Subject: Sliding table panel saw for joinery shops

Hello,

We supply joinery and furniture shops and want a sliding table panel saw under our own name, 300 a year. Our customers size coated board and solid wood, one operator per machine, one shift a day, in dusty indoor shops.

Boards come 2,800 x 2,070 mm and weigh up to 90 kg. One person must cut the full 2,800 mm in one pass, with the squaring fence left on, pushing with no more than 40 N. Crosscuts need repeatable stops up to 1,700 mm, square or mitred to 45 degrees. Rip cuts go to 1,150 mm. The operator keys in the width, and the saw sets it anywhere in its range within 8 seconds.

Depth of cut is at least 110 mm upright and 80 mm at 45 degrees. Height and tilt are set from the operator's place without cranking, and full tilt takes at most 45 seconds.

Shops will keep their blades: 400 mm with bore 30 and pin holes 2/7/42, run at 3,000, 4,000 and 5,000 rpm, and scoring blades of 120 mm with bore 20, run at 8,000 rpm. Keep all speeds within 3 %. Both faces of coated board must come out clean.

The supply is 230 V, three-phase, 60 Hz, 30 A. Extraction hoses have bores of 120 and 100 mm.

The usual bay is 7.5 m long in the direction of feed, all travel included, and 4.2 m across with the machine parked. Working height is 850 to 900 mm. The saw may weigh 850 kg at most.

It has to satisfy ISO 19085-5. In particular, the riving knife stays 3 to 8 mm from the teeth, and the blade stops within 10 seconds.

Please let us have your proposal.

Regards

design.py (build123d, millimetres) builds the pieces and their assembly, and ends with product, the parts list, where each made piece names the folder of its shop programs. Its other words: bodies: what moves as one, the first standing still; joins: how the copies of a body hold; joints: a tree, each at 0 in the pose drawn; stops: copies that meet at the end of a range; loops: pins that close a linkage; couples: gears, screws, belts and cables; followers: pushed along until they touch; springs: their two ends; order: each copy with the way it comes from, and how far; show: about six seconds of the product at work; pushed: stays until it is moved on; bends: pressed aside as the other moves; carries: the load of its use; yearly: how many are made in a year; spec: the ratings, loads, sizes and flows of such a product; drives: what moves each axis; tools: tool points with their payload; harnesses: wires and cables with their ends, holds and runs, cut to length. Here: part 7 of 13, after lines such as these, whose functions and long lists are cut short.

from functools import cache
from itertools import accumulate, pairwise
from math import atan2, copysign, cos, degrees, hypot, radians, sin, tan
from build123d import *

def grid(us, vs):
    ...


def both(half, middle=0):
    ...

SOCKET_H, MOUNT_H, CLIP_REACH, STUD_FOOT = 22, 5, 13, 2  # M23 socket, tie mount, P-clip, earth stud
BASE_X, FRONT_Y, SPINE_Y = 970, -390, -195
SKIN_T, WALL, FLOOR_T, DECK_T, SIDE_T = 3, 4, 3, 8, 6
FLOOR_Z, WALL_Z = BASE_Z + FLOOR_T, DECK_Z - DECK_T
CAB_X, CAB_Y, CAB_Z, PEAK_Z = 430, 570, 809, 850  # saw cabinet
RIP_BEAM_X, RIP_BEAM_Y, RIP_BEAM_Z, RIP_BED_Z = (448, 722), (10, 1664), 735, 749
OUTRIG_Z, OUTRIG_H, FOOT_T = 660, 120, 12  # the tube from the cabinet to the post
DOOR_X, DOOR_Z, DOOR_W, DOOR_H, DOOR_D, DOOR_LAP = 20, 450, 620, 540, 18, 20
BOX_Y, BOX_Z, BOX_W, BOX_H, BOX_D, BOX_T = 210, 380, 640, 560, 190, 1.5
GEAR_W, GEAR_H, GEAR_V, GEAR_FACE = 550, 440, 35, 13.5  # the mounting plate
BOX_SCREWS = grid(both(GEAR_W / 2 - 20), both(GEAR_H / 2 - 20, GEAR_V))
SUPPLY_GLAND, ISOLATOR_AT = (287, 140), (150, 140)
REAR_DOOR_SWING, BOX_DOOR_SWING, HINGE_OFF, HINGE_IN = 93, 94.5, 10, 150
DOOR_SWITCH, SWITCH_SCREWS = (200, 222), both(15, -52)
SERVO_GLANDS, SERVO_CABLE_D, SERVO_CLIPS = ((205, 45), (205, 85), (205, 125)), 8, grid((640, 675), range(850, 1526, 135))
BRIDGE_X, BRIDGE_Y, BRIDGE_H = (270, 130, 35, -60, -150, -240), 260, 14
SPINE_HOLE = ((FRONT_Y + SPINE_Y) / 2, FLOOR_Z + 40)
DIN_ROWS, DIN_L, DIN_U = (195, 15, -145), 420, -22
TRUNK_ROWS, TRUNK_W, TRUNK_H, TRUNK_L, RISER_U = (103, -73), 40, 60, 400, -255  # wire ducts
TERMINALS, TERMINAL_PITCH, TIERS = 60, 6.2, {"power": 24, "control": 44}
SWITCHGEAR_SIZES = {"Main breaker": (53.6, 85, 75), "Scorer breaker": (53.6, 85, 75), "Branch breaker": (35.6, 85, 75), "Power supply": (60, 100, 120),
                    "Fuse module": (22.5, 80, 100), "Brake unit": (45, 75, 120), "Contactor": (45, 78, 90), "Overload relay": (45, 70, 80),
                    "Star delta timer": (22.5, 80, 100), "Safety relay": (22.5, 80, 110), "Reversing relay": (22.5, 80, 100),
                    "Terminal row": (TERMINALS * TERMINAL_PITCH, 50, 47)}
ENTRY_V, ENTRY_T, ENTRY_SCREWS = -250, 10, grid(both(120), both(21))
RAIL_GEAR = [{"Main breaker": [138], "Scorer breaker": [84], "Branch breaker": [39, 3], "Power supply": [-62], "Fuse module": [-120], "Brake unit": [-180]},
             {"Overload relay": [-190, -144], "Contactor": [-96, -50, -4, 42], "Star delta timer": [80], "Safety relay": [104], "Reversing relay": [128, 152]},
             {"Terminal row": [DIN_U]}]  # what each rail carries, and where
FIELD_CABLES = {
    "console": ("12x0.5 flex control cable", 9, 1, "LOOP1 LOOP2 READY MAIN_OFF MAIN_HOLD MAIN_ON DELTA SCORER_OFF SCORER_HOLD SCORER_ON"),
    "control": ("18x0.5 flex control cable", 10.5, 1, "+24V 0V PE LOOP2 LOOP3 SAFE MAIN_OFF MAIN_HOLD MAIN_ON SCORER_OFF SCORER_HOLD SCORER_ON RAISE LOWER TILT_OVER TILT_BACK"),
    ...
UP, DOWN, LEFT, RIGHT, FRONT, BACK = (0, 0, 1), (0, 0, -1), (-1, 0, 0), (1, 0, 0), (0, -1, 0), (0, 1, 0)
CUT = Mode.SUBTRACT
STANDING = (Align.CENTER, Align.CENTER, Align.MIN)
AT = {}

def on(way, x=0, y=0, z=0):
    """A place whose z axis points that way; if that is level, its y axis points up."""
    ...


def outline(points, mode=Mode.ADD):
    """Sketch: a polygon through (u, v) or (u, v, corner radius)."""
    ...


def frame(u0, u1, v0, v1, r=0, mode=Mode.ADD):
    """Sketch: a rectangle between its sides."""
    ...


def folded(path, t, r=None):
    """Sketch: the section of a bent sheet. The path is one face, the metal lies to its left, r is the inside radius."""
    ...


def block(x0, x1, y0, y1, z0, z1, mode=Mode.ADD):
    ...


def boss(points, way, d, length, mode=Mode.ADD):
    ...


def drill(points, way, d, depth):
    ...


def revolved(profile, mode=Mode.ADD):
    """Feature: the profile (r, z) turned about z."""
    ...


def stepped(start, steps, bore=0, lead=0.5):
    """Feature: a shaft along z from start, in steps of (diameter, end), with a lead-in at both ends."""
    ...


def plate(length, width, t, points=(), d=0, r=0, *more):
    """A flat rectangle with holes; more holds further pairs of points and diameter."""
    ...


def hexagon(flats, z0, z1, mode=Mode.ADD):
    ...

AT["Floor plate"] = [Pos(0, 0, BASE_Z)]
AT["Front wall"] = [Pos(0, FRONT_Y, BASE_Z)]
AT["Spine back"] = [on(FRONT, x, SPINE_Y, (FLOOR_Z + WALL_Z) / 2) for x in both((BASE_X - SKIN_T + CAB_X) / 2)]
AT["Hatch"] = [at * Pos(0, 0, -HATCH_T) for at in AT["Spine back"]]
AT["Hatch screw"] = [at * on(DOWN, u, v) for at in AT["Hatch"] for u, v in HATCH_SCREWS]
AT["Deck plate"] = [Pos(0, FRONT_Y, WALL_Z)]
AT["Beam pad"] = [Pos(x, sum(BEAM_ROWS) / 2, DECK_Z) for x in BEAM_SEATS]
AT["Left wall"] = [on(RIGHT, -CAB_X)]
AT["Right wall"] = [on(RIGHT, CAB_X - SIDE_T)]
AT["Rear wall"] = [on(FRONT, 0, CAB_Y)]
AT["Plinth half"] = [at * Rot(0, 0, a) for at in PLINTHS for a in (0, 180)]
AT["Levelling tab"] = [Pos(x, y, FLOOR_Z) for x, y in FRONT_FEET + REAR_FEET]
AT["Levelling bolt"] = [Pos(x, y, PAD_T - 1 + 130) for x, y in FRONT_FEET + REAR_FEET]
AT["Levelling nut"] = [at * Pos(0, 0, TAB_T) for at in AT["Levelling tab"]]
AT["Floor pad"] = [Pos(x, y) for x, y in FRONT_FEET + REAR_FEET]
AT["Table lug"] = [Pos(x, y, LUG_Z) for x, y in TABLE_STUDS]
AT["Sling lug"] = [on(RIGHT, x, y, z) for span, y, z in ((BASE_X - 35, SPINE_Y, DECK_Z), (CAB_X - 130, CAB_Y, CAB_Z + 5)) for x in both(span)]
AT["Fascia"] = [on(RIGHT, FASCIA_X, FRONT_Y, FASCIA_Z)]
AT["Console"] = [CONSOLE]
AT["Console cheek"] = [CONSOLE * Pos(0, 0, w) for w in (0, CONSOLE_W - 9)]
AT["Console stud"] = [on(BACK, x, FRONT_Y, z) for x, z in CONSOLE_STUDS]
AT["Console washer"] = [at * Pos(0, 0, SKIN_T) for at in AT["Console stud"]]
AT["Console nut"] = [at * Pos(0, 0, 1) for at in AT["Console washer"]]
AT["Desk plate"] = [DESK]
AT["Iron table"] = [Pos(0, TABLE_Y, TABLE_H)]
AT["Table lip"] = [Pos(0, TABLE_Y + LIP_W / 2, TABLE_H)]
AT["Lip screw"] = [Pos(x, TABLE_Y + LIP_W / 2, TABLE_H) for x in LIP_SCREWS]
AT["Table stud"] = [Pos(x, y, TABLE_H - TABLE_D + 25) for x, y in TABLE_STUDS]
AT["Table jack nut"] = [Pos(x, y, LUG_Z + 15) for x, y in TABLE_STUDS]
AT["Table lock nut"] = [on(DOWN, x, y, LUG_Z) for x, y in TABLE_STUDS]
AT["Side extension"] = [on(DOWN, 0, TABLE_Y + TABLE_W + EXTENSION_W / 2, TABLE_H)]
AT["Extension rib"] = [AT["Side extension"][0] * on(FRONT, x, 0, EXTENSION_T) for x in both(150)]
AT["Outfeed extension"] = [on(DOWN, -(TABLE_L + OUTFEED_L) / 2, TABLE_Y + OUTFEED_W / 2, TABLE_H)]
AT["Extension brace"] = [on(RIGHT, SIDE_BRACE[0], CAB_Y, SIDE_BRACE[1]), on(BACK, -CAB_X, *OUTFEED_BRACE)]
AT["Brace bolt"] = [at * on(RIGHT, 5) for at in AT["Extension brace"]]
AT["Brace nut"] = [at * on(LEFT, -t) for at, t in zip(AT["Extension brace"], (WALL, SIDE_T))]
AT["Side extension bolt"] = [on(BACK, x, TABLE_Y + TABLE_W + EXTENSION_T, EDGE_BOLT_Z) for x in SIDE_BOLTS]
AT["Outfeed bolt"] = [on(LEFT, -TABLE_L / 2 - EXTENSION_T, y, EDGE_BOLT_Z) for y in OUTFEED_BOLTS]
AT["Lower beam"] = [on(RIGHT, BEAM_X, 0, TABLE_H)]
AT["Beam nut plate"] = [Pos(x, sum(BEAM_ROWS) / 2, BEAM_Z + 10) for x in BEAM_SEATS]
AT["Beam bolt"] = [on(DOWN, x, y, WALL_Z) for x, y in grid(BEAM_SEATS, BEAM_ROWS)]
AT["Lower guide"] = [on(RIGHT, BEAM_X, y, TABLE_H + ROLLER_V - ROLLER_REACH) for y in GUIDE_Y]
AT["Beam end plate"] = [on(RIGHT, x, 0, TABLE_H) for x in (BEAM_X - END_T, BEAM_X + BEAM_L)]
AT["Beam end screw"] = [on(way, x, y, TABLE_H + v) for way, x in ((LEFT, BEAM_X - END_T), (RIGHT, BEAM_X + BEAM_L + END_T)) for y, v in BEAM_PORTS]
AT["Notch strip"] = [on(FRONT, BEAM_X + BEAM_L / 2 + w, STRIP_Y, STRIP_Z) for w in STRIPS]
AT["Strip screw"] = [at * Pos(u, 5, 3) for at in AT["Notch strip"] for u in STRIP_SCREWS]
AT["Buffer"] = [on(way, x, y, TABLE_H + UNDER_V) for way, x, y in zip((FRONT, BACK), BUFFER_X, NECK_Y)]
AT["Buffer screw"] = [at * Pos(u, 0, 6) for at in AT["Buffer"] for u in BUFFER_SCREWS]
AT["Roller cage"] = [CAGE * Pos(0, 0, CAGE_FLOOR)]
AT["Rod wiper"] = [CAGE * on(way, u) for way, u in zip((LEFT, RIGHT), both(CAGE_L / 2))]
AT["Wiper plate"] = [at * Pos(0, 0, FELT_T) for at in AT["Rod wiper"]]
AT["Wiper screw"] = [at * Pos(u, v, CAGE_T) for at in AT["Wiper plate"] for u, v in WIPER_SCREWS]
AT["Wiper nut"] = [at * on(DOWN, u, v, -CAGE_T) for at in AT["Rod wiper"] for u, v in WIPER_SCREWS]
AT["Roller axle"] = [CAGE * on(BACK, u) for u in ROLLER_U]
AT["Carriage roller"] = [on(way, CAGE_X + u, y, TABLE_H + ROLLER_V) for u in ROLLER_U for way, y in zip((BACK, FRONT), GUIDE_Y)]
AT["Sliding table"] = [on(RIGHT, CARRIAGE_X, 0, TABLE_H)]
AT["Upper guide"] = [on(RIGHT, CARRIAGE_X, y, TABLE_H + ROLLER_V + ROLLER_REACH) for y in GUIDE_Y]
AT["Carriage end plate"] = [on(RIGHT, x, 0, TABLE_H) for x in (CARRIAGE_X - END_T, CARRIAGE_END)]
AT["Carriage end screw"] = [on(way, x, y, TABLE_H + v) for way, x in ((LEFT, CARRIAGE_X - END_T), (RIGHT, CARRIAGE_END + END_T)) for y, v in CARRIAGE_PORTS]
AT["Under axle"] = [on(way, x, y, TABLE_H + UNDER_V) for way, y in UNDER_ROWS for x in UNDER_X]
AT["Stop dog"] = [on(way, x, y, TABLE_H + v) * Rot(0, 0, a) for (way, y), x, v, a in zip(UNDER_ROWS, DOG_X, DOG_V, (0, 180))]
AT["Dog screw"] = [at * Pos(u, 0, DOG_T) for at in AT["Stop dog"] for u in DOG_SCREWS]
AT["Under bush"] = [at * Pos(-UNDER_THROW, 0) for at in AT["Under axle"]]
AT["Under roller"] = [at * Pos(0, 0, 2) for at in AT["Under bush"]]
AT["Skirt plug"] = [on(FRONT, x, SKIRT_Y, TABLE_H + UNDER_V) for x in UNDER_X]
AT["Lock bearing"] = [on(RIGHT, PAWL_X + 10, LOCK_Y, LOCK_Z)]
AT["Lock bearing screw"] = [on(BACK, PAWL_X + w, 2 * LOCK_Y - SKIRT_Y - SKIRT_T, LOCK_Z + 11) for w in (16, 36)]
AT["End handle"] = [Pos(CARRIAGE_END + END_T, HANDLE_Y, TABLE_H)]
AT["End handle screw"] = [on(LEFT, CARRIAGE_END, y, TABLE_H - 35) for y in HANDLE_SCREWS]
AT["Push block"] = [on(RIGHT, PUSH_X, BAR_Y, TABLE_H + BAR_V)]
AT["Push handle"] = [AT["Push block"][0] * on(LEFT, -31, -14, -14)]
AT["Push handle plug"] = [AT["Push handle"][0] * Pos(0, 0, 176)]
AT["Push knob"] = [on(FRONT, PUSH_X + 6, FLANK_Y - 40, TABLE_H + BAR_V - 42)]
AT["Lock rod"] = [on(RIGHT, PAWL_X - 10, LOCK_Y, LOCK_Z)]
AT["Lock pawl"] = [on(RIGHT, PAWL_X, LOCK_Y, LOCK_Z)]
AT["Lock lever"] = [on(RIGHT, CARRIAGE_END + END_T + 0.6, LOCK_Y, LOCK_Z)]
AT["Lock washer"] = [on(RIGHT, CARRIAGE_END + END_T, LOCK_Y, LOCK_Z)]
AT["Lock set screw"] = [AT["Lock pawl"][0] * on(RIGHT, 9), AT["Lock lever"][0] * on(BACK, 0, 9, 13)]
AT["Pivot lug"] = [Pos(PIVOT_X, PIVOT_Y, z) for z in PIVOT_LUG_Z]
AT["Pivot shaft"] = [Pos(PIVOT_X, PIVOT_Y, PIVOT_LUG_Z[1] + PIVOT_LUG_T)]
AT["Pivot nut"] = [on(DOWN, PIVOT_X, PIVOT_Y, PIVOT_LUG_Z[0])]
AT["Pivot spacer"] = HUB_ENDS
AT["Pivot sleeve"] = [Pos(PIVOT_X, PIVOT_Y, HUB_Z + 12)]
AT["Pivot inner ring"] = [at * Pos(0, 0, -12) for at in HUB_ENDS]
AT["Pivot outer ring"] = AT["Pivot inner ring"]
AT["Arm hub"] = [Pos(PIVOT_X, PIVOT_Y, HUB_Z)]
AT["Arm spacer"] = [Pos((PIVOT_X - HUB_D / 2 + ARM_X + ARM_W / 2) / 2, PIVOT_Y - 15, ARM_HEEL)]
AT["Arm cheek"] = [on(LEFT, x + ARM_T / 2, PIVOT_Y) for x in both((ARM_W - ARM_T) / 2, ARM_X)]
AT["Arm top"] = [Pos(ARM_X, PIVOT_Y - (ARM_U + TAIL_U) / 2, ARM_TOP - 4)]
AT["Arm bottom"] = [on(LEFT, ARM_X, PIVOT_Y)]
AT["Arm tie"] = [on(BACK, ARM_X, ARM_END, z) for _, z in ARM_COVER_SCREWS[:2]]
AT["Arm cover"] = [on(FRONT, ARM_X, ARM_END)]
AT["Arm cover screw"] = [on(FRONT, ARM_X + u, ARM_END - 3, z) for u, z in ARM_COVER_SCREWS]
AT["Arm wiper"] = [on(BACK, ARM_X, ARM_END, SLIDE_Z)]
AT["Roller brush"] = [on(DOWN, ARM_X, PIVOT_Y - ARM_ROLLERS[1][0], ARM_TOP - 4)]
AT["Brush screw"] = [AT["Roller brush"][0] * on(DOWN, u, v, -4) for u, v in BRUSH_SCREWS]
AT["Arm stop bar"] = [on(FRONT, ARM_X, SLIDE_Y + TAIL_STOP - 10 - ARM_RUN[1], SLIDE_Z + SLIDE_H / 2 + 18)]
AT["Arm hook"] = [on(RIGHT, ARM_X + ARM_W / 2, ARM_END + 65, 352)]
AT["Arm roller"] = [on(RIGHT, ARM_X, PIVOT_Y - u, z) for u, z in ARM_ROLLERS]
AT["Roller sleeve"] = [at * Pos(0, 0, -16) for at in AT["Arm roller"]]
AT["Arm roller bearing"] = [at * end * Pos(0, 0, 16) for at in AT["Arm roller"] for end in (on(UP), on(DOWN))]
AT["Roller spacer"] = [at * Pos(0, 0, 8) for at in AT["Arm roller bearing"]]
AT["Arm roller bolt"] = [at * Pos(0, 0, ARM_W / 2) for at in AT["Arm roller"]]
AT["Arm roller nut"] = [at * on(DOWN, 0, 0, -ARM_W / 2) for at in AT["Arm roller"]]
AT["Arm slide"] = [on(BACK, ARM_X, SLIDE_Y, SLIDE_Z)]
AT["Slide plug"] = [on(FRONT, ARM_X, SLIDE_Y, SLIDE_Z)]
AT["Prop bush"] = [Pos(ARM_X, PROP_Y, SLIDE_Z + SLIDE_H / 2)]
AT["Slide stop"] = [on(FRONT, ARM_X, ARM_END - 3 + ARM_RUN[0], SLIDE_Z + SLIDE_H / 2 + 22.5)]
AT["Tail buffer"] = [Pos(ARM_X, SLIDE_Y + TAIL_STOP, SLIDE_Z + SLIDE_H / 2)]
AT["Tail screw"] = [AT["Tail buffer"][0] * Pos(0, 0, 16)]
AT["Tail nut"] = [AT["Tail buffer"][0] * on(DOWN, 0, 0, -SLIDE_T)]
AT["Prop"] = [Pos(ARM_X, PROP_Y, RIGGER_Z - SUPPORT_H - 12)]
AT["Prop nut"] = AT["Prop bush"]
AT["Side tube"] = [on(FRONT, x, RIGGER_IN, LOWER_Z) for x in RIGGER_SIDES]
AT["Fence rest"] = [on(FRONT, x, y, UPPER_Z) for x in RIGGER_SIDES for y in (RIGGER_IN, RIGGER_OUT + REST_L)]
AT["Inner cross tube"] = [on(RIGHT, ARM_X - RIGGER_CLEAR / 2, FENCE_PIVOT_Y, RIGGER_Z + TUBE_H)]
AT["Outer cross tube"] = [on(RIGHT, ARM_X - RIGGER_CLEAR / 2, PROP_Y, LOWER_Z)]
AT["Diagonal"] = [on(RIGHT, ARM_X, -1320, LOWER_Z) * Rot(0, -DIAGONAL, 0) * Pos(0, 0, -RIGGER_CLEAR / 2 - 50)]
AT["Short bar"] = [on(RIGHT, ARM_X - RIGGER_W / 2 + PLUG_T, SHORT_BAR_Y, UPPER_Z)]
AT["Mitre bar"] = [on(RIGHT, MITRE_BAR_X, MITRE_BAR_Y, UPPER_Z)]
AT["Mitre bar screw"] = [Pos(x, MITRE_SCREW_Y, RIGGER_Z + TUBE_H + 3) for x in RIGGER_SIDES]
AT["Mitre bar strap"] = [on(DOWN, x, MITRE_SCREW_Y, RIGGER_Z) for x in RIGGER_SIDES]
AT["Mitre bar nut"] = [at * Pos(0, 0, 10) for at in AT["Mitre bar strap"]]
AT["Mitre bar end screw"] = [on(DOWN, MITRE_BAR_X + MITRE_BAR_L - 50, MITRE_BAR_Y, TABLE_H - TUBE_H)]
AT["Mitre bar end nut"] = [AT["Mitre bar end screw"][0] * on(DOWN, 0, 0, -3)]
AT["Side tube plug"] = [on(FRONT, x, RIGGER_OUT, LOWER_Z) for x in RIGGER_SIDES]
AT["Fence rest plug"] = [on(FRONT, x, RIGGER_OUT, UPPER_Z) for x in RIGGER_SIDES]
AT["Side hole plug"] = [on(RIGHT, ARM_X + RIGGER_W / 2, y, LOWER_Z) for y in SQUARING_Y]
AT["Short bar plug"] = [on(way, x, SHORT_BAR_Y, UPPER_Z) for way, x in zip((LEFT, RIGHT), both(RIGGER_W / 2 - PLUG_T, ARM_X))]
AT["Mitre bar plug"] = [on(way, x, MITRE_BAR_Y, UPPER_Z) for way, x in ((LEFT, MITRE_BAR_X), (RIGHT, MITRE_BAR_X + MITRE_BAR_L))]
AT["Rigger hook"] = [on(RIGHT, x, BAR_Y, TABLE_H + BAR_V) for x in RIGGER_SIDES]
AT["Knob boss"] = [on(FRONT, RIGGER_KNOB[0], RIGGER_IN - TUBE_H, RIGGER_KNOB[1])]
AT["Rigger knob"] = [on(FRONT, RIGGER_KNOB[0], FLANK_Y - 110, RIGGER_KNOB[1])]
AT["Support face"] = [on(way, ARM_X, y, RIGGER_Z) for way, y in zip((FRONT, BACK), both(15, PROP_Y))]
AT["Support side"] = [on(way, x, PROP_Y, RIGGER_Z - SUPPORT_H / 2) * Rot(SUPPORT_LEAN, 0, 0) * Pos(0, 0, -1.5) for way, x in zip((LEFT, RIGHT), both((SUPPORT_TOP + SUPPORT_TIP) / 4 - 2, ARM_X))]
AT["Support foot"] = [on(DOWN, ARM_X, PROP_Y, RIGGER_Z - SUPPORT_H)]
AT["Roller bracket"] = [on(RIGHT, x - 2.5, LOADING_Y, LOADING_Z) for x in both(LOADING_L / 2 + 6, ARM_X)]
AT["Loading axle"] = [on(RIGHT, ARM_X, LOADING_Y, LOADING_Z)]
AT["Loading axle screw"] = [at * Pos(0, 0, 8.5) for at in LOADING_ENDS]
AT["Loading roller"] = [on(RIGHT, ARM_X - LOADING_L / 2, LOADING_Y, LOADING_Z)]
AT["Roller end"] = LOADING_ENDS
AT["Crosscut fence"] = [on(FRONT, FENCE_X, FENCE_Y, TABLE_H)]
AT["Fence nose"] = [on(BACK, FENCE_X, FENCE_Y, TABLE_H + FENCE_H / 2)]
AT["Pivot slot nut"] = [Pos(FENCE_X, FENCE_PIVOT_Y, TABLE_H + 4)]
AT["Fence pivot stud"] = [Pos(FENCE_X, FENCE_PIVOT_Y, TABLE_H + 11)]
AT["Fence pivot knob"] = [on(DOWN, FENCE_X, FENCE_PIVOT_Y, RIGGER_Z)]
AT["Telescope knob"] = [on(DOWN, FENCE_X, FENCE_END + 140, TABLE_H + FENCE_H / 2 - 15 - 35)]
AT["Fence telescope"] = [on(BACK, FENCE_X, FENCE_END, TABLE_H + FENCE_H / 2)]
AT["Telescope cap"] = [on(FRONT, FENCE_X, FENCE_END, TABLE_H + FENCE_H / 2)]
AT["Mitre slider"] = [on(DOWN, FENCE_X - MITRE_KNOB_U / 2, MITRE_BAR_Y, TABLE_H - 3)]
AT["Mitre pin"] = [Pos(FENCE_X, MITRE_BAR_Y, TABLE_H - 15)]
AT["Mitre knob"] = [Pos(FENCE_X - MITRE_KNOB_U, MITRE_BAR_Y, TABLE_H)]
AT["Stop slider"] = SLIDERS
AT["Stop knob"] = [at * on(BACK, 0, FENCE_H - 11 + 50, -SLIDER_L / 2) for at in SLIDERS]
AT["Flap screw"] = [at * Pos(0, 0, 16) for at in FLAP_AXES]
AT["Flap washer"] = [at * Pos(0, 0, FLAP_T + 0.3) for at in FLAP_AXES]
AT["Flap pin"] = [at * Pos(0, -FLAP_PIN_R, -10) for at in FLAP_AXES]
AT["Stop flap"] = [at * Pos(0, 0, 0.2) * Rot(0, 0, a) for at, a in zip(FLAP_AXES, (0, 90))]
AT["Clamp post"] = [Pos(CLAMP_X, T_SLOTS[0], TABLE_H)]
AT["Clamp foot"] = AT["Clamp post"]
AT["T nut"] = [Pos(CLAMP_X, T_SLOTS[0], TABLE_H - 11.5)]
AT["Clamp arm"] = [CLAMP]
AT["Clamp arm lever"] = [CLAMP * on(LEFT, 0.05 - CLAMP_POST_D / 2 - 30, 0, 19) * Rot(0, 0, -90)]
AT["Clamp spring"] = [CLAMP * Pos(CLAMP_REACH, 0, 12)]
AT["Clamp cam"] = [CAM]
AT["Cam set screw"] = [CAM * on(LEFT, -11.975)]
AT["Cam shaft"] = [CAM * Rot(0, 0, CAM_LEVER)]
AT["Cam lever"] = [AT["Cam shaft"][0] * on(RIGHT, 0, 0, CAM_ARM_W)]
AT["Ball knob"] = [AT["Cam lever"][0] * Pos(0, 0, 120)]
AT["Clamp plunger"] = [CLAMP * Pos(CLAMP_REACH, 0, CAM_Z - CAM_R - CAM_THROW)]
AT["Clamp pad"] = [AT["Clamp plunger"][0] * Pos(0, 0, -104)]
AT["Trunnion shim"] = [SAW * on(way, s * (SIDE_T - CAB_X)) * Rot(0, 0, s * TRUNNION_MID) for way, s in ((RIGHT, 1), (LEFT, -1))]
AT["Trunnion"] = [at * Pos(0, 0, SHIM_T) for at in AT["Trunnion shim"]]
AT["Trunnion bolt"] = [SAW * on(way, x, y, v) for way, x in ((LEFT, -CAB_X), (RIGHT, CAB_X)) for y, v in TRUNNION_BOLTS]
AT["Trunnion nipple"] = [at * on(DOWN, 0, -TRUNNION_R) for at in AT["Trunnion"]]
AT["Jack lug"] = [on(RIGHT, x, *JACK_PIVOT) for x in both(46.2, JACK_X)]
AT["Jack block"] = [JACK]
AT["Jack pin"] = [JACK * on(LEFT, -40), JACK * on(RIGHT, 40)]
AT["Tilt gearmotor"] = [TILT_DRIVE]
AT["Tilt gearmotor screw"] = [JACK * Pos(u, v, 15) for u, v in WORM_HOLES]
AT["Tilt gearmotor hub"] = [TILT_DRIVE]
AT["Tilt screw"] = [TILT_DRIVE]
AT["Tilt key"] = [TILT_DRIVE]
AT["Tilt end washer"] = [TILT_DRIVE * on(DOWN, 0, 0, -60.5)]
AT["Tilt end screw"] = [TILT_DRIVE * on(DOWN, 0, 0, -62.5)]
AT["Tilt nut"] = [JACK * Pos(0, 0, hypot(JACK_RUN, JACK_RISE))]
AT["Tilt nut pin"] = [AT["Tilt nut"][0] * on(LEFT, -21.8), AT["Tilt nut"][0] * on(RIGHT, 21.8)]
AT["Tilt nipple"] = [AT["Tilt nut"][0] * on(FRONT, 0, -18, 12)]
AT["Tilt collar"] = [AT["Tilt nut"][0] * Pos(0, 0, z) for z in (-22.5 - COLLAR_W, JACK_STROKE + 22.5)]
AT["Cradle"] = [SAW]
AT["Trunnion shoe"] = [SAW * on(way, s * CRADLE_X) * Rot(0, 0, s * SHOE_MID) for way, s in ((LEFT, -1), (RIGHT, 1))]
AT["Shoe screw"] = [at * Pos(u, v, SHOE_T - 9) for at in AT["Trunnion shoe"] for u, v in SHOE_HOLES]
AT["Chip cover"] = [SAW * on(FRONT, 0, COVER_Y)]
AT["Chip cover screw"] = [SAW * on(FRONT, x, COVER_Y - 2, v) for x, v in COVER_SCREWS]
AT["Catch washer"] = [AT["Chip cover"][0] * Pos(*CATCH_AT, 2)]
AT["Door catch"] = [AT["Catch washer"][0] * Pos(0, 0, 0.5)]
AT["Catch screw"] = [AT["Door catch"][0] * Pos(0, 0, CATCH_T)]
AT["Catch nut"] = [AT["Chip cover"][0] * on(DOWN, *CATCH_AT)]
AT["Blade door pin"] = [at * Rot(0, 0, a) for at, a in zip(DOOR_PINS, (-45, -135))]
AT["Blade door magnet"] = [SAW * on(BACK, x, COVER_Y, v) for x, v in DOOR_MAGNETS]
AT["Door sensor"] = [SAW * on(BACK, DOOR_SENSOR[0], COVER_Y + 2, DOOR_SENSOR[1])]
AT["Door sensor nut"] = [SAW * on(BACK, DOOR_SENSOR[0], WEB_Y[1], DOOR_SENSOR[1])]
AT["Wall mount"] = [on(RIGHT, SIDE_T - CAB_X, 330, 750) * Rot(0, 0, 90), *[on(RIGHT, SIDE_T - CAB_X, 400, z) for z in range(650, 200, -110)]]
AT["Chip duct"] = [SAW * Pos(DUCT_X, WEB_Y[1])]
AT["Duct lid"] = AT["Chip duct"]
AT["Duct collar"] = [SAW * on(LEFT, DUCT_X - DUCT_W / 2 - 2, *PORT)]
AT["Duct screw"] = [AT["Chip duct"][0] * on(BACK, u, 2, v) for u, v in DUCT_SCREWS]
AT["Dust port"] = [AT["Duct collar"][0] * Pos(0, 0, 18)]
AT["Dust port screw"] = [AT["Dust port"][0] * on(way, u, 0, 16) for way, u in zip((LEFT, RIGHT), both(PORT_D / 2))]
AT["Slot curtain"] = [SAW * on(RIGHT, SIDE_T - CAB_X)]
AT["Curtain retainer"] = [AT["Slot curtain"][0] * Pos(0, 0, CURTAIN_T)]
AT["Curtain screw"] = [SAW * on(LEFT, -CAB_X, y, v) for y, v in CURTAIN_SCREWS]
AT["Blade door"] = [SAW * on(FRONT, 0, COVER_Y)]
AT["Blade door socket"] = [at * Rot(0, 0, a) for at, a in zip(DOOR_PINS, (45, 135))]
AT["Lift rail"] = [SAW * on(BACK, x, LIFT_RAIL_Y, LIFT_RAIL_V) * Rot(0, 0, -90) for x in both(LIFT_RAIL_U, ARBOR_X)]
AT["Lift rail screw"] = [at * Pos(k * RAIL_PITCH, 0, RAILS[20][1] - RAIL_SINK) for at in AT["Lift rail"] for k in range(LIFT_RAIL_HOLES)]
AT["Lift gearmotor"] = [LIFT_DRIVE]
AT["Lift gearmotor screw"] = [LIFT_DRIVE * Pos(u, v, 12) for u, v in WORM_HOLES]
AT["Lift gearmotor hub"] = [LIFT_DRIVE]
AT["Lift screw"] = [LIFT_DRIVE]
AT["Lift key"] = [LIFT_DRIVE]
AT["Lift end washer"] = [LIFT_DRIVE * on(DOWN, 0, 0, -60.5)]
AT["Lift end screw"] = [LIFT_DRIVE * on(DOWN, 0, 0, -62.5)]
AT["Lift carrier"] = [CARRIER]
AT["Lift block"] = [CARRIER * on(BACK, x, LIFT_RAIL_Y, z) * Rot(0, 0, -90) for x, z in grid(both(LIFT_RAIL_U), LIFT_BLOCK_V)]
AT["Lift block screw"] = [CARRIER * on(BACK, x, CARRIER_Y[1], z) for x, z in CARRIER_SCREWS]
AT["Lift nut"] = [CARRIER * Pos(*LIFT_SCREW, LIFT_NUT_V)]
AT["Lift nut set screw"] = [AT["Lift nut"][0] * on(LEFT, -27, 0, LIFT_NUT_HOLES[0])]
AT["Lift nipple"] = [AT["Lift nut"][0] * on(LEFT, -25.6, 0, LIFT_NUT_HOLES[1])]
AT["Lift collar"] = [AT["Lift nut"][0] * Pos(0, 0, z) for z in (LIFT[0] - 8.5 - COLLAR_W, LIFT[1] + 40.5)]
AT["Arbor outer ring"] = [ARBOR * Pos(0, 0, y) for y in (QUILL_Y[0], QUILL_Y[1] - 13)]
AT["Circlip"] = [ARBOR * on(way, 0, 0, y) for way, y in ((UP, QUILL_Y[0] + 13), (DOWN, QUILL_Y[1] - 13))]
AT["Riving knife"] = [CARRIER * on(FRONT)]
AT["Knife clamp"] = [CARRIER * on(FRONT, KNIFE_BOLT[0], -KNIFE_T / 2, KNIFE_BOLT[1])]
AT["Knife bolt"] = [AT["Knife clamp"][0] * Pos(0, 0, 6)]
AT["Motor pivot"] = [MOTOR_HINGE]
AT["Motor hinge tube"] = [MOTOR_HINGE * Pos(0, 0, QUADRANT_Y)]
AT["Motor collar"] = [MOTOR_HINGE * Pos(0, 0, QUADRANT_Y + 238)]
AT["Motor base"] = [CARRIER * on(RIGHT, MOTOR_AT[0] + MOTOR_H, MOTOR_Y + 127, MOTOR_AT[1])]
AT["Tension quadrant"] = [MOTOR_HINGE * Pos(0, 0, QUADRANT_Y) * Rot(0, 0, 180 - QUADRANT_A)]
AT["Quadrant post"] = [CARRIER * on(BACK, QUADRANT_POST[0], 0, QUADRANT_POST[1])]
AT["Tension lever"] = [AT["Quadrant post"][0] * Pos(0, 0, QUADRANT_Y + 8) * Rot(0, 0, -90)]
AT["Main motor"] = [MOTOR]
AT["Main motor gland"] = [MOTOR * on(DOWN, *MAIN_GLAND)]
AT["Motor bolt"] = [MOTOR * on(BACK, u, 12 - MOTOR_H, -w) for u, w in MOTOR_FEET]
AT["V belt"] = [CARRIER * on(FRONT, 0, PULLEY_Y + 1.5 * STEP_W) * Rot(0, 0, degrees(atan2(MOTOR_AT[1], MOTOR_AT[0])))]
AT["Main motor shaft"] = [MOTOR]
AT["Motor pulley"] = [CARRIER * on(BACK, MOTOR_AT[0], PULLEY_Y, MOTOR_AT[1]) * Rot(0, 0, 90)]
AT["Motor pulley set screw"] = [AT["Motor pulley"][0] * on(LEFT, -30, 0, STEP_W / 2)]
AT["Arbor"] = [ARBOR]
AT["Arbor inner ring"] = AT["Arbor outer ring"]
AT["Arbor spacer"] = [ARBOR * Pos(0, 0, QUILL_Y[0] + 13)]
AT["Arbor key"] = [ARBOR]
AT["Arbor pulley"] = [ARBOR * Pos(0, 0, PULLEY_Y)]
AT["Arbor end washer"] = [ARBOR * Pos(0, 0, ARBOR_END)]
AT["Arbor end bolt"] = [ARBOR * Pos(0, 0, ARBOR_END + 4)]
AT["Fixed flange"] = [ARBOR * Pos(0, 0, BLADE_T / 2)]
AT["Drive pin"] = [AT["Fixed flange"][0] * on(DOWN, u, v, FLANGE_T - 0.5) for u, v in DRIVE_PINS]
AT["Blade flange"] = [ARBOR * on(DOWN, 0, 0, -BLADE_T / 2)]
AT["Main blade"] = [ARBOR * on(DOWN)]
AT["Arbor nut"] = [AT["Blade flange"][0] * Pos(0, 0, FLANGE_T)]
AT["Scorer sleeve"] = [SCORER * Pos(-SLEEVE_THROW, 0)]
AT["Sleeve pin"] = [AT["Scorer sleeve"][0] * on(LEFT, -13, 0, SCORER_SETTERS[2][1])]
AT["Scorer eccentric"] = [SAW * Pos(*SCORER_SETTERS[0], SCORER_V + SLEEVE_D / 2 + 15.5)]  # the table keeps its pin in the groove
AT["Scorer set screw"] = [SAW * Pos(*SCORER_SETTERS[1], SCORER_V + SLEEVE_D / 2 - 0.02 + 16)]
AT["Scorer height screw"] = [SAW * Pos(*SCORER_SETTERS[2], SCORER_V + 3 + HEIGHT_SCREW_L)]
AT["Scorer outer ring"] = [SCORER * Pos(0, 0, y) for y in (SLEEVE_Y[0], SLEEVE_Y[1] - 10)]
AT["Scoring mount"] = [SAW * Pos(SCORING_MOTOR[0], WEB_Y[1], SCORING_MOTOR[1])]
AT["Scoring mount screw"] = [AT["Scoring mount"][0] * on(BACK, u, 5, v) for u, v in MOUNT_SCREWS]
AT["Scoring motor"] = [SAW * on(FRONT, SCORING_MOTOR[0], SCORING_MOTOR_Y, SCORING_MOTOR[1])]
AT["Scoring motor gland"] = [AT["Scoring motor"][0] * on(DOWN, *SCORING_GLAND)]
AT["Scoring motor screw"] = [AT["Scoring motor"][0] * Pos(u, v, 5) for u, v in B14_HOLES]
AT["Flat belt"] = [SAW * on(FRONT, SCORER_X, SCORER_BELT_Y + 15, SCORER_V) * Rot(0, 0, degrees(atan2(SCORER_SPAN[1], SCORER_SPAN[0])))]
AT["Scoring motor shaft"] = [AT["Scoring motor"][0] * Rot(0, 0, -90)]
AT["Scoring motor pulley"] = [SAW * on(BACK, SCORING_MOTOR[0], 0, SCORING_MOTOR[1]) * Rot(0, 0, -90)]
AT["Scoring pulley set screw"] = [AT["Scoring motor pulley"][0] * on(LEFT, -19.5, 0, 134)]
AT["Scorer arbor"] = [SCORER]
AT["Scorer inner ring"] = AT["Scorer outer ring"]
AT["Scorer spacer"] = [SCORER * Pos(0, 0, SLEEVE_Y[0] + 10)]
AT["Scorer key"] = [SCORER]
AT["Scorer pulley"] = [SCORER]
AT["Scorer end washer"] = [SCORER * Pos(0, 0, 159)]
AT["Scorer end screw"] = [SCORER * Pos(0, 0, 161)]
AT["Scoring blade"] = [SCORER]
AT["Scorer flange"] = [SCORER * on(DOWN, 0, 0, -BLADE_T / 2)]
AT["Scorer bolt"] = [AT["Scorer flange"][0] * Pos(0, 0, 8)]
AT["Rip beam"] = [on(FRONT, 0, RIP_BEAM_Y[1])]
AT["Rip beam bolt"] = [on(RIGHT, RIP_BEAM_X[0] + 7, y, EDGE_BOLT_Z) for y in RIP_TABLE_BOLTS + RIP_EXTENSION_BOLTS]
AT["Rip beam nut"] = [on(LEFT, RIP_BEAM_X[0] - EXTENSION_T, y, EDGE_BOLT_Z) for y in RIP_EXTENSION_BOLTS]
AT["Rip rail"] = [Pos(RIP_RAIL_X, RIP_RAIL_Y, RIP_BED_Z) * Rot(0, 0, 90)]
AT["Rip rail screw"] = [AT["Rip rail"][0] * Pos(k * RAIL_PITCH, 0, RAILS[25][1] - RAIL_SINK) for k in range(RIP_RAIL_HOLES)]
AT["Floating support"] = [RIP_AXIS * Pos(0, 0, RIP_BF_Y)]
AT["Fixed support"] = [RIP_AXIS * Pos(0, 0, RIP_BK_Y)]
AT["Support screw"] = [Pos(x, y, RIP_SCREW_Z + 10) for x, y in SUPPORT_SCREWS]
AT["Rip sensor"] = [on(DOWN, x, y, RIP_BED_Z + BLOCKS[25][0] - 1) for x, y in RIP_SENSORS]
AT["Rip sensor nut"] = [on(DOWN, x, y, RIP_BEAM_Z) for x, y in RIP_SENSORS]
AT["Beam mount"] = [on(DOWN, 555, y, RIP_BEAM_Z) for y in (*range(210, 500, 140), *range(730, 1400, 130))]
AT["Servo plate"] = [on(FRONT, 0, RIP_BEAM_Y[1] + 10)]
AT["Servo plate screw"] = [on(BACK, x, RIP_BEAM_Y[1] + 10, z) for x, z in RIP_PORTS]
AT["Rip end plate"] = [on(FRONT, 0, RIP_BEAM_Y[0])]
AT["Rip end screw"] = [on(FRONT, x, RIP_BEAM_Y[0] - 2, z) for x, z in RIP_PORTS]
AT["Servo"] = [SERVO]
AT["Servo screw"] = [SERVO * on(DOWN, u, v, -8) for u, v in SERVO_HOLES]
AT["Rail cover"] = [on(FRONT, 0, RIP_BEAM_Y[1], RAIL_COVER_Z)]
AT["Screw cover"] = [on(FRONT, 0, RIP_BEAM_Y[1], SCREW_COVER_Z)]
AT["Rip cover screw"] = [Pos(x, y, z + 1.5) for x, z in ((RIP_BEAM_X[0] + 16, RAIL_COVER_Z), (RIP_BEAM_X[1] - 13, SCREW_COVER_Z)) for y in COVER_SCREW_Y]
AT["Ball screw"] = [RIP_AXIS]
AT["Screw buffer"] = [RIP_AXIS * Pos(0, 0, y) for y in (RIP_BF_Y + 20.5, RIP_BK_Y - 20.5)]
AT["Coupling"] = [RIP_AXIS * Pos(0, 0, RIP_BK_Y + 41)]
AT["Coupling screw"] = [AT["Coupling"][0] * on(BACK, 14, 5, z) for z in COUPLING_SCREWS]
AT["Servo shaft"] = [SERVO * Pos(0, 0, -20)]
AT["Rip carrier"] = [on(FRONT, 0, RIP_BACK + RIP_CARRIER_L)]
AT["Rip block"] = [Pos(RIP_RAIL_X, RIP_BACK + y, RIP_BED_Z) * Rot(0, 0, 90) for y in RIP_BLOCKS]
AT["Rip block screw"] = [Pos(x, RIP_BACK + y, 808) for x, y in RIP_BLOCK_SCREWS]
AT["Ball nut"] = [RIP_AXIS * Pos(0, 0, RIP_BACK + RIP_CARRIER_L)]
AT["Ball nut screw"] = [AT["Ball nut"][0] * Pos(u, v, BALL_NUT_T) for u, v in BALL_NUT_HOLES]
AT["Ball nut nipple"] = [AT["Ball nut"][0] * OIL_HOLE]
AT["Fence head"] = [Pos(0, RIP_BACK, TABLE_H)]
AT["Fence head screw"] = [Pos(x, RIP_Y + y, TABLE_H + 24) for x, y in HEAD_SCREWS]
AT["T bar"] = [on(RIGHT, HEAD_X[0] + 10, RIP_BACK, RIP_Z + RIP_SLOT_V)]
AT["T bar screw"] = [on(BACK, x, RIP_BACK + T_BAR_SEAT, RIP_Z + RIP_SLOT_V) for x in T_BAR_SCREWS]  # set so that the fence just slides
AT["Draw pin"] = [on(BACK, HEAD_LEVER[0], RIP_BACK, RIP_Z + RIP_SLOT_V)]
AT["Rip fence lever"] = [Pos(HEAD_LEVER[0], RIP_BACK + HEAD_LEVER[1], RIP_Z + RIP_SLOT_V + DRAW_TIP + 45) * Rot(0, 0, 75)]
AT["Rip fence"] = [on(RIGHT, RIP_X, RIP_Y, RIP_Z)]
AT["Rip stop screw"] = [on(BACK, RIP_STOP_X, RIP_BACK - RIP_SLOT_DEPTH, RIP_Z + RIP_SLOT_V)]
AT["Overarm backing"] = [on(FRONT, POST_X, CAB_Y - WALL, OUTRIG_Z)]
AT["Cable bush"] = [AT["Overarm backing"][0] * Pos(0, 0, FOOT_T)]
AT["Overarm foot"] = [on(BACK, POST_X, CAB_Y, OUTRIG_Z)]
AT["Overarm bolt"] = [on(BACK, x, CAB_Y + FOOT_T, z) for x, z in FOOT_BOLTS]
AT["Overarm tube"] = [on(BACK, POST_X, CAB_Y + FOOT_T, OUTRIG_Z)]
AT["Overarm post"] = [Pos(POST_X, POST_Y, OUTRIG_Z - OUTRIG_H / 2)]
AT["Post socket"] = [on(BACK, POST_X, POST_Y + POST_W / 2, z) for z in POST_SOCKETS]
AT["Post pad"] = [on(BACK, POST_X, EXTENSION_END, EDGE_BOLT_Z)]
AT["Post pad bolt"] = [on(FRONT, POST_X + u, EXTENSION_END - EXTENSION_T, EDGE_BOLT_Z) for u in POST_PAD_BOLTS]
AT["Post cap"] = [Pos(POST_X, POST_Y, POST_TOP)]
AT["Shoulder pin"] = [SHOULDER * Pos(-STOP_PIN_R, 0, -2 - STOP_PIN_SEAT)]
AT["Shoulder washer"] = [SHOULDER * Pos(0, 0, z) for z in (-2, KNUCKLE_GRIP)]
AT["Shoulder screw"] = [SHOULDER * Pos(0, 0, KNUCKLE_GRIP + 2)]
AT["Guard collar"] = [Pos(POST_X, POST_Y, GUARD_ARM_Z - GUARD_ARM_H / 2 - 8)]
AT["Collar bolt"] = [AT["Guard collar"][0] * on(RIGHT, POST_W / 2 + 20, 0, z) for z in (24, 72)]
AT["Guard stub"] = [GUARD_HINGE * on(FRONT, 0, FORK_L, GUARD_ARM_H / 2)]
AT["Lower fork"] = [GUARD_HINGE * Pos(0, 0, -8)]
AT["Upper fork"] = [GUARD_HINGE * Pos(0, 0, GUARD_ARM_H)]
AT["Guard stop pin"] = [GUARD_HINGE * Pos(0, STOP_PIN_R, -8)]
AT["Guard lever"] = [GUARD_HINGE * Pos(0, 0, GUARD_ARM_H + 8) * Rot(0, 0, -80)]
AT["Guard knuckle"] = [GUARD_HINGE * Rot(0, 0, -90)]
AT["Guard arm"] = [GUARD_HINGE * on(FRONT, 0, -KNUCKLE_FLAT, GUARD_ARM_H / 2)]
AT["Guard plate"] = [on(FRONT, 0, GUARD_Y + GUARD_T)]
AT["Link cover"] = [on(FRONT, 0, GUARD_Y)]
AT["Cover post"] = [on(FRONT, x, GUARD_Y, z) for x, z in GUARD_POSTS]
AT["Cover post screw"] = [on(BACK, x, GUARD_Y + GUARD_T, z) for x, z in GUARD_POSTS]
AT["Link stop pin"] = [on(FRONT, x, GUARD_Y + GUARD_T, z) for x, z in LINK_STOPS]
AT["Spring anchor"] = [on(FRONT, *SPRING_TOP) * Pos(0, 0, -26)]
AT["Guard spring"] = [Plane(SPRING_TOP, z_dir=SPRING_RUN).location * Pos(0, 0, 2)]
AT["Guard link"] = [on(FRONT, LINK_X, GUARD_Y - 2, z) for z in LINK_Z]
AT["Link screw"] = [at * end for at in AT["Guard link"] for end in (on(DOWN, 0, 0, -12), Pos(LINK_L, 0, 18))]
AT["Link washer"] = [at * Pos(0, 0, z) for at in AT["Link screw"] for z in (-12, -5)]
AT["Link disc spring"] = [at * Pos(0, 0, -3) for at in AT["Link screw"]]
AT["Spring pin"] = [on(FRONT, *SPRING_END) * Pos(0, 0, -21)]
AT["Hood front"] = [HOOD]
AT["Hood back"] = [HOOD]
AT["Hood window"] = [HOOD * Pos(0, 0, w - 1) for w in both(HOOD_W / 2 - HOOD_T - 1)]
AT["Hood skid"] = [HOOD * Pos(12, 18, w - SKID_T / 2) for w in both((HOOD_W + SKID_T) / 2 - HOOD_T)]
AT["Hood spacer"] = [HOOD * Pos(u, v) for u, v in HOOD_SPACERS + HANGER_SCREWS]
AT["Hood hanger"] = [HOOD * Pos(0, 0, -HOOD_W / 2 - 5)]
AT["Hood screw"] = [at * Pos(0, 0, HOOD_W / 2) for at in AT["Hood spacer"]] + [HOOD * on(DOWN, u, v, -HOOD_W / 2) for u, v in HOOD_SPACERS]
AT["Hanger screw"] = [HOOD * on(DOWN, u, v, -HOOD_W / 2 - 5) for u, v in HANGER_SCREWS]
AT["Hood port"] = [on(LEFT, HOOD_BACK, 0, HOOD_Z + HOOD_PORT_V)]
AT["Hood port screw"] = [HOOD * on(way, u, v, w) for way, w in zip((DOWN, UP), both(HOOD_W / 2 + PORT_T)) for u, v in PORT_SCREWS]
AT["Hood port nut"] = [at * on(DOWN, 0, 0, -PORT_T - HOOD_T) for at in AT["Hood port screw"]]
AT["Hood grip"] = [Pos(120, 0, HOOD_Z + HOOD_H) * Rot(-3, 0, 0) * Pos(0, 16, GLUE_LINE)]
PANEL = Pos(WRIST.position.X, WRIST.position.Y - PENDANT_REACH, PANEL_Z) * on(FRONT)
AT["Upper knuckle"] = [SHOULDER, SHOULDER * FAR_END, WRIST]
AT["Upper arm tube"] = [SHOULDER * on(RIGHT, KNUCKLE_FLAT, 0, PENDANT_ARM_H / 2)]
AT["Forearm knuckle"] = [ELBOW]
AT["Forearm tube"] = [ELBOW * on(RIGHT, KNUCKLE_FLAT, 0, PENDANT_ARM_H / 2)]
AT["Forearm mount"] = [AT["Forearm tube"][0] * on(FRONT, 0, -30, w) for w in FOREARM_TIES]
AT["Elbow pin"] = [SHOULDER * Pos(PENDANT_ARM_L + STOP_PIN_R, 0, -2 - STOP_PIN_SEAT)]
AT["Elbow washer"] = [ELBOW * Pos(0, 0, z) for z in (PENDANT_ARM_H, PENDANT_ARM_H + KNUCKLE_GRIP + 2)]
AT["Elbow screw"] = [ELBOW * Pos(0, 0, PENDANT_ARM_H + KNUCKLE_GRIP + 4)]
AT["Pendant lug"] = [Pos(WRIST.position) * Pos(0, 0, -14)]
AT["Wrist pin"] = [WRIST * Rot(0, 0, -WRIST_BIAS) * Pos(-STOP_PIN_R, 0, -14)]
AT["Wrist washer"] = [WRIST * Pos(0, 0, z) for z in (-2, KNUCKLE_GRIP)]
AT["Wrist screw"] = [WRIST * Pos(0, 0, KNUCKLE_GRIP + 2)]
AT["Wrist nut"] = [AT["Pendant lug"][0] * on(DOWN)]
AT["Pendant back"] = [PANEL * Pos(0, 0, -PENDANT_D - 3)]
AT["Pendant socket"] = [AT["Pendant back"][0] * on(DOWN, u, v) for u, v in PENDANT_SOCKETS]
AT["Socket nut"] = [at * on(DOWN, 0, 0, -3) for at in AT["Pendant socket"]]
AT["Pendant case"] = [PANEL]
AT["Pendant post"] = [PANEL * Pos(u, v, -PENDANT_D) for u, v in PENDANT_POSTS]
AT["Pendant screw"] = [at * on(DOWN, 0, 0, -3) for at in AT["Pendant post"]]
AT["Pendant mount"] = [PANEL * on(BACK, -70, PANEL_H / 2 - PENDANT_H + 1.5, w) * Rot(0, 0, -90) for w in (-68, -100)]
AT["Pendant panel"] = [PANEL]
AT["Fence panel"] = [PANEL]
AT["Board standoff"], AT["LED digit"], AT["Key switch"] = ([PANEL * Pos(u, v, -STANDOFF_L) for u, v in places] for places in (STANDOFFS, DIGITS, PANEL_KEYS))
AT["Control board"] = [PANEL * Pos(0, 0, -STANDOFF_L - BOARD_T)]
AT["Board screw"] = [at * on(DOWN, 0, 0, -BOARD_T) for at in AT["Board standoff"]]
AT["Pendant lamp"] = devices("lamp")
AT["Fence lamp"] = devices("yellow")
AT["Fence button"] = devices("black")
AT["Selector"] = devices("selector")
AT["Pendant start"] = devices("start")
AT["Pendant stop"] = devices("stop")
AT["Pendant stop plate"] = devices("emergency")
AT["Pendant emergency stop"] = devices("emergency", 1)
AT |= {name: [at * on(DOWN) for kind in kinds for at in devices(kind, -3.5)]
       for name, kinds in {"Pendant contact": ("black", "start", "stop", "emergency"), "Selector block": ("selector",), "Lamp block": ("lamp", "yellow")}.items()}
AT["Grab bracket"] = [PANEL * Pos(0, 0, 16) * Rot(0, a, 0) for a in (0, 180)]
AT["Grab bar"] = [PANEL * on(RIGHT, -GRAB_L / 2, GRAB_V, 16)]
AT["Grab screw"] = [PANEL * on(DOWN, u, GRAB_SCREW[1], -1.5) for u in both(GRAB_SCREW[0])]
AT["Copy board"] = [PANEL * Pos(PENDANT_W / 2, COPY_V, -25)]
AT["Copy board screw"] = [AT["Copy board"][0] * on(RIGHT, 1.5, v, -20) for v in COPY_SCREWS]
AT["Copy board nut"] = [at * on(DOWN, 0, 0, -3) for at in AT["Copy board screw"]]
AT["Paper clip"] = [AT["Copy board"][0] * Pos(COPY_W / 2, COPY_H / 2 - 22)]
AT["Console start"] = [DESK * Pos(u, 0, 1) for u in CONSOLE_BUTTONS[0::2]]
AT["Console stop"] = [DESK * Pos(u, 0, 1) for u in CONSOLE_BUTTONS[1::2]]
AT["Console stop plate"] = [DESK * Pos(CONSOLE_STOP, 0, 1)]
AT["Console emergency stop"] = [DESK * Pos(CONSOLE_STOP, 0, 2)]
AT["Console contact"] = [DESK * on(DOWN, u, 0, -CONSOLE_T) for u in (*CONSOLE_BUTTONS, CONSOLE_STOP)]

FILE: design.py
@cache
def make_din_device(name):
    """Switchgear that clips on a 35 mm rail, with a row of spring terminals in each shoulder."""
    w, h, depth = SWITCHGEAR_SIZES[name]
    poles = TERMINALS if name == "Terminal row" else round(w / 18) if "breaker" in name else max(3, round(w / 12))
    with BuildPart() as p:
        with BuildSketch(Plane.YZ):
            frame(*both(h / 2), 3, 0.7 * depth)
            frame(*both(h / 2 - 16), 3, depth)
            frame(-17.55, 17.55, 6.4, 7.5, mode=CUT)
            frame(-17, 17, 3, 6.4, mode=CUT)
        extrude(amount=w / 2, both=True)
        with Locations((0, 0, 0.7 * depth)), GridLocations(w / poles, h - 16, poles, 2):
            Box(min(0.7 * w / poles, 7), 7, 10, mode=CUT)
        if "breaker" in name:
            block(*both(w / 2 - 3), 2, 9, depth, depth + 9)
        elif name != "Terminal row":
            boss([(0, 0, depth)], UP, 12, 2)
    return p.part


@cache
def make_weld_stud():
    with BuildPart() as p:
        stepped(-0.03, [(6.5, 1), (5, 12)], lead=0.1)
    return p.part


@cache
def make_earth_stud():
    with BuildPart() as p:
        stepped(-STUD_FOOT, [(14, 0), (6, 12)], lead=0.3)
    return p.part


@cache
def make_wire_duct(length, mouth, *sides):
    """Slotted trunking along x. On each side, the fingers are broken out at the places where a bundle or another duct comes in."""
    with BuildPart() as p:
        block(*both(length / 2), *both(TRUNK_W / 2), 0, 10)
        block(*both(length / 2), *both(TRUNK_W / 2 - 2), 2, 10, CUT)
        fingers = [at.position.X for at in GridLocations(12, 0, int(length / 12), 1)]
        for v, places in zip(both(TRUNK_W / 2 - 1), sides):
            with Locations(*[(u, v, 10) for u in fingers if all(abs(u - place) > mouth / 2 + 2.5 for place in places)]):
                Box(5, 2, TRUNK_H - 12, align=STANDING)
        with Locations(*[(0, v, TRUNK_H - 5) for v in both(TRUNK_W / 2)]):
            Box(length, 1.2, 2, mode=CUT)
    return p.part


@cache
def make_duct_cover(length):
    side = [(TRUNK_W / 2, -2), (TRUNK_W / 2, -4), (TRUNK_W / 2 - 0.5, -4), (TRUNK_W / 2, -6), (TRUNK_W / 2 + 1.2, -6), (TRUNK_W / 2 + 1.2, -0.8)]
    with BuildPart() as p:
        with BuildSketch(Plane.YZ):
            outline([*side, *[(-u, v) for u, v in reversed(side)]])
        extrude(amount=length / 2, both=True)
    return p.part


@cache
def make_entry_strip():
    with BuildPart() as p:
        add(plate(TERMINALS * TERMINAL_PITCH + 16, 58, ENTRY_T, (), 0, 6, *[([(-FIELD_U[name], 0)], d) for name, (_, d, *_) in FIELD_CABLES.items()]))
        with Locations(*[(u, v, ENTRY_T) for u, v in ENTRY_SCREWS]):
            CounterBoreHole(2.75, 5, 3)
    return p.part


@cache
def make_grommet():
    with BuildPart() as p:
        stepped(-3, [(17.5, 0), (16, SIDE_T), (22, SIDE_T + 3)], bore=FIELD_CABLES["console"][1], lead=1.5)
    return p.part


@cache
def make_cable_bush():
    with BuildPart() as p:
        revolved([(17, -FOOT_T), (20, -FOOT_T), (20, 0), (24, 0), (24, 3, 1), (17, 3, 2.5)])
    return p.part


@cache
def make_servo_drive():
    with BuildPart() as p:
        block(-30, 30, -92, 92, 0, 3)
        block(-30, 30, -78, 78, 3, 150)
        drill(grid([0], both(85)), UP, 5, 3)
    return p.part


@cache
def make_isolator():
    with BuildPart() as p:
        block(-28, 28, -30, 30, -60, 0)
        boss([(0, 0)], UP, 22, 8)
        drill([(0, 0, 8)], DOWN, 8.1, 20)
    return p.part


@cache
def make_isolator_handle():
    with BuildPart() as p:
        stepped(-12, [(8, 8.6), (48, 16)])
        block(-6, 6, -24, 24, 16, 36)
    return p.part


@cache
def make_tie_bridge():
    with BuildPart() as p:
        with BuildSketch(Plane.XZ):
            folded([(-40, 0), (-25, 0), (-25, BRIDGE_H - 2), (25, BRIDGE_H - 2), (25, 0), (40, 0)], 2)
        extrude(amount=8, both=True)
    return p.part


@cache
def make_gland(d, bore):
    with BuildPart() as p:
        stepped(-12, [(d, 0), (d + 6, 26)], bore=bore, lead=1.5)
        hexagon(d + 8, 0, 6)
        drill([(0, 0)], UP, bore, 6)
    return p.part


@cache
def make_gland_nut(d):
    with BuildPart() as p:
        hexagon(d + 7, 0, 6)
        Hole(d / 2)
    return p.part


BOX = on(RIGHT, CAB_X, BOX_Y, BOX_Z)
BOX_DOOR_SIZE = (BOX_W - 44, BOX_H - 20)
GEAR_PLATE = BOX * Pos(0, 0, GEAR_FACE)
DIN_SCREWS, DRIVE_AT = grid(both(DIN_L / 2 - 10, DIN_U), DIN_ROWS), (225, -10)
DRIVE_SCREWS = grid([DRIVE_AT[0]], both(85, DRIVE_AT[1]))
TRUNK_U, RISER_V, RISER_MOUTHS = RISER_U + (TRUNK_W + TRUNK_L) / 2 + 2, sum(TRUNK_ROWS) / 2, both((TRUNK_ROWS[0] - TRUNK_ROWS[1]) / 2)
RISER_L = TRUNK_ROWS[0] - TRUNK_ROWS[1] + TRUNK_W
TRUNK_SCREWS = grid(both(150, TRUNK_U), TRUNK_ROWS) + grid([RISER_U], TRUNK_ROWS)
FIELD_NETS = {name: cable[-1].split() for name, cable in FIELD_CABLES.items()}
FIELD_U = {name: (last - (len(nets) + TERMINALS) / 2) * TERMINAL_PITCH for (name, nets), last in zip(FIELD_NETS.items(), accumulate(map(len, FIELD_NETS.values())))}
TRUNK_MOUTHS = [tuple(u - TRUNK_U for u in row) for row in (*[sum(gear.values(), []) for gear in RAIL_GEAR[:2]], [DIN_U + u for u in FIELD_U.values()])]
DOORS = [on(FRONT, DOOR_X, CAB_Y + DOOR_D + 1, DOOR_Z), on(LEFT, CAB_X + BOX_D + WALL + DOOR_D + 1, BOX_Y, BOX_Z) * Rot(0, 0, 180)]
DOOR_SIZES = [(DOOR_W, DOOR_H), BOX_DOOR_SIZE]
HINGES = [(Pos((at * Pos(-w / 2 - HINGE_OFF, 0, DOOR_D + 1 - HINGE_OFF)).position) * Pos(0, 0, z), a) for at, (w, h), a in zip(DOORS, DOOR_SIZES, ((-90, 0), (180, 90))) for z in both(h / 2 - HINGE_IN)]
LATCHES = [at * Pos(w / 2 - 45, 0, 1.5) * Rot(0, 180, 0) for at, (w, h) in zip(DOORS, DOOR_SIZES)]
ISOLATOR = BOX * on(RIGHT, BOX_W / 2 - BOX_T, *ISOLATOR_AT)


AT["Switch box"] = [BOX]
AT["Box frame"] = [BOX * Pos(0, 0, BOX_D)]
AT["Plate spacer"] = [BOX * Pos(u, v, 1.5) for u, v in BOX_SCREWS]
AT["Mounting plate"] = [GEAR_PLATE * Pos(0, 0, -2)]
AT["Box bolt"] = [GEAR_PLATE * Pos(u, v) for u, v in BOX_SCREWS]
AT["DIN rail"] = [GEAR_PLATE * Pos(DIN_U, v) for v in DIN_ROWS]
AT["DIN rail screw"] = [GEAR_PLATE * Pos(u, v, 1) for u, v in DIN_SCREWS]
AT["Upper duct"], AT["Lower duct"] = ([GEAR_PLATE * Pos(TRUNK_U, v)] for v in TRUNK_ROWS)
AT["Riser duct"] = [GEAR_PLATE * Pos(RISER_U, RISER_V) * Rot(0, 0, 90)]
AT["Wire duct screw"] = [GEAR_PLATE * Pos(u, v, 2) for u, v in TRUNK_SCREWS]
AT["Wire duct cover"] = [GEAR_PLATE * Pos(TRUNK_U, v, TRUNK_H) for v in TRUNK_ROWS]
AT["Riser duct cover"] = [AT["Riser duct"][0] * Pos(0, 0, TRUNK_H)]
AT |= {name: [GEAR_PLATE * Pos(u, v) for u in places] for gear, v in zip(RAIL_GEAR, DIN_ROWS) for name, places in gear.items()}
AT["Entry strip"] = [on(LEFT, CAB_X - SIDE_T, BOX_Y + DIN_U, BOX_Z + ENTRY_V)]
AT["Entry strip screw"] = [AT["Entry strip"][0] * Pos(u, v, ENTRY_T - 3) for u, v in ENTRY_SCREWS]
AT["Servo drive"] = [GEAR_PLATE * Pos(*DRIVE_AT)]
AT["Servo drive screw"] = [GEAR_PLATE * Pos(u, v, 3) for u, v in DRIVE_SCREWS]
AT["Supply gland"] = [BOX * on(FRONT, SUPPLY_GLAND[0], -BOX_H / 2, SUPPLY_GLAND[1])]
AT["Supply gland nut"] = [AT["Supply gland"][0] * on(DOWN, 0, 0, -1.5)]
AT["Servo gland"] = [BOX * on(RIGHT, BOX_W / 2, v, w) for v, w in SERVO_GLANDS]
AT["Servo gland nut"] = [at * on(DOWN, 0, 0, -1.5) for at in AT["Servo gland"]]
AT["Cable clip"] = [on(DOWN, x, y, RIP_BEAM_Z) for x, y in SERVO_CLIPS]
AT["Cable clip screw"] = [at * Pos(0, 0, 2) for at in AT["Cable clip"]]
AT["Motor bridge"] = [Pos(x, BRIDGE_Y, FLOOR_Z) for x in BRIDGE_X]
AT["Lift bridge"] = [Pos(-325, 90, FLOOR_Z) * Rot(0, 0, 90)]
AT["Lift mount"] = [on(RIGHT, SIDE_T - CAB_X, 30, 165) * Rot(0, 0, -90)]
AT["Pendant bridge"] = [*[Pos(x, 150, FLOOR_Z) for x in (270, 10, -250)], Pos(-385, 320, FLOOR_Z) * Rot(0, 0, -90),
                        *[on(RIGHT, SIDE_T - CAB_X, 480, z) * Rot(0, 0, -90) for z in (260, 520)]]
AT["Console bridge"] = [Pos(335, -130, FLOOR_Z) * Rot(0, 0, 90)]
AT["Door bridge"] = [Pos(215, 430, FLOOR_Z) * Rot(0, 0, -90)]
AT["Supply mount"] = [BOX * on(LEFT, BOX_W / 2 - BOX_T, -145, SUPPLY_GLAND[1]) * Rot(0, 0, 90)]
AT["Grommet"] = [on(RIGHT, CAB_X - SIDE_T, *SPINE_HOLE)]
AT["Spine mount"] = [on(BACK, 560, FRONT_Y + SKIN_T, z) for z in (270, 360, 450)]
AT["Earth stud"] = [at * Pos(0, 0, STUD_FOOT - 0.03) for at in (
    *[BOX * on(LEFT, BOX_W / 2 - BOX_T, v, 90) for v in (60, -190)], BOX * on(RIGHT, BOX_T - BOX_W / 2, -70, 120),
    DOORS[1] * Pos(-200, -50, 1.5), on(FRONT, -315, CAB_Y - WALL, 440), DOORS[0] * Pos(-230, -170, 1.5), PANEL * on(DOWN, -110, -165, -1.5))]
AT["Earth nut"] = [at * Pos(0, 0, 1) for at in AT["Earth stud"]]
AT["Door seal"] = [BOX * Pos(0, 0, BOX_D + WALL)]
AT["Door switch"] = [on(FRONT, DOOR_SWITCH[0], CAB_Y - WALL, DOOR_SWITCH[1])]
AT["Door switch screw"] = [at * Pos(0, v, 8) for at in AT["Door switch"] for v in SWITCH_SCREWS]
AT["Switch magnet"] = [on(FRONT, DOOR_SWITCH[0], CAB_Y + DOOR_D - 0.5, DOOR_SWITCH[1])]
AT["Switch magnet screw"] = [at * on(DOWN, u, 0, -1.5) for at in AT["Switch magnet"] for u in both(15)]
AT["Switch magnet nut"] = [at * Pos(u, 0, 13) for at in AT["Switch magnet"] for u in both(15)]
AT["Isolator"] = [ISOLATOR]
AT["Isolator bezel"] = [ISOLATOR * Pos(0, 0, 1.5)]
AT["Hinge pin"] = [at * Rot(0, 0, a[0]) for at, a in HINGES]
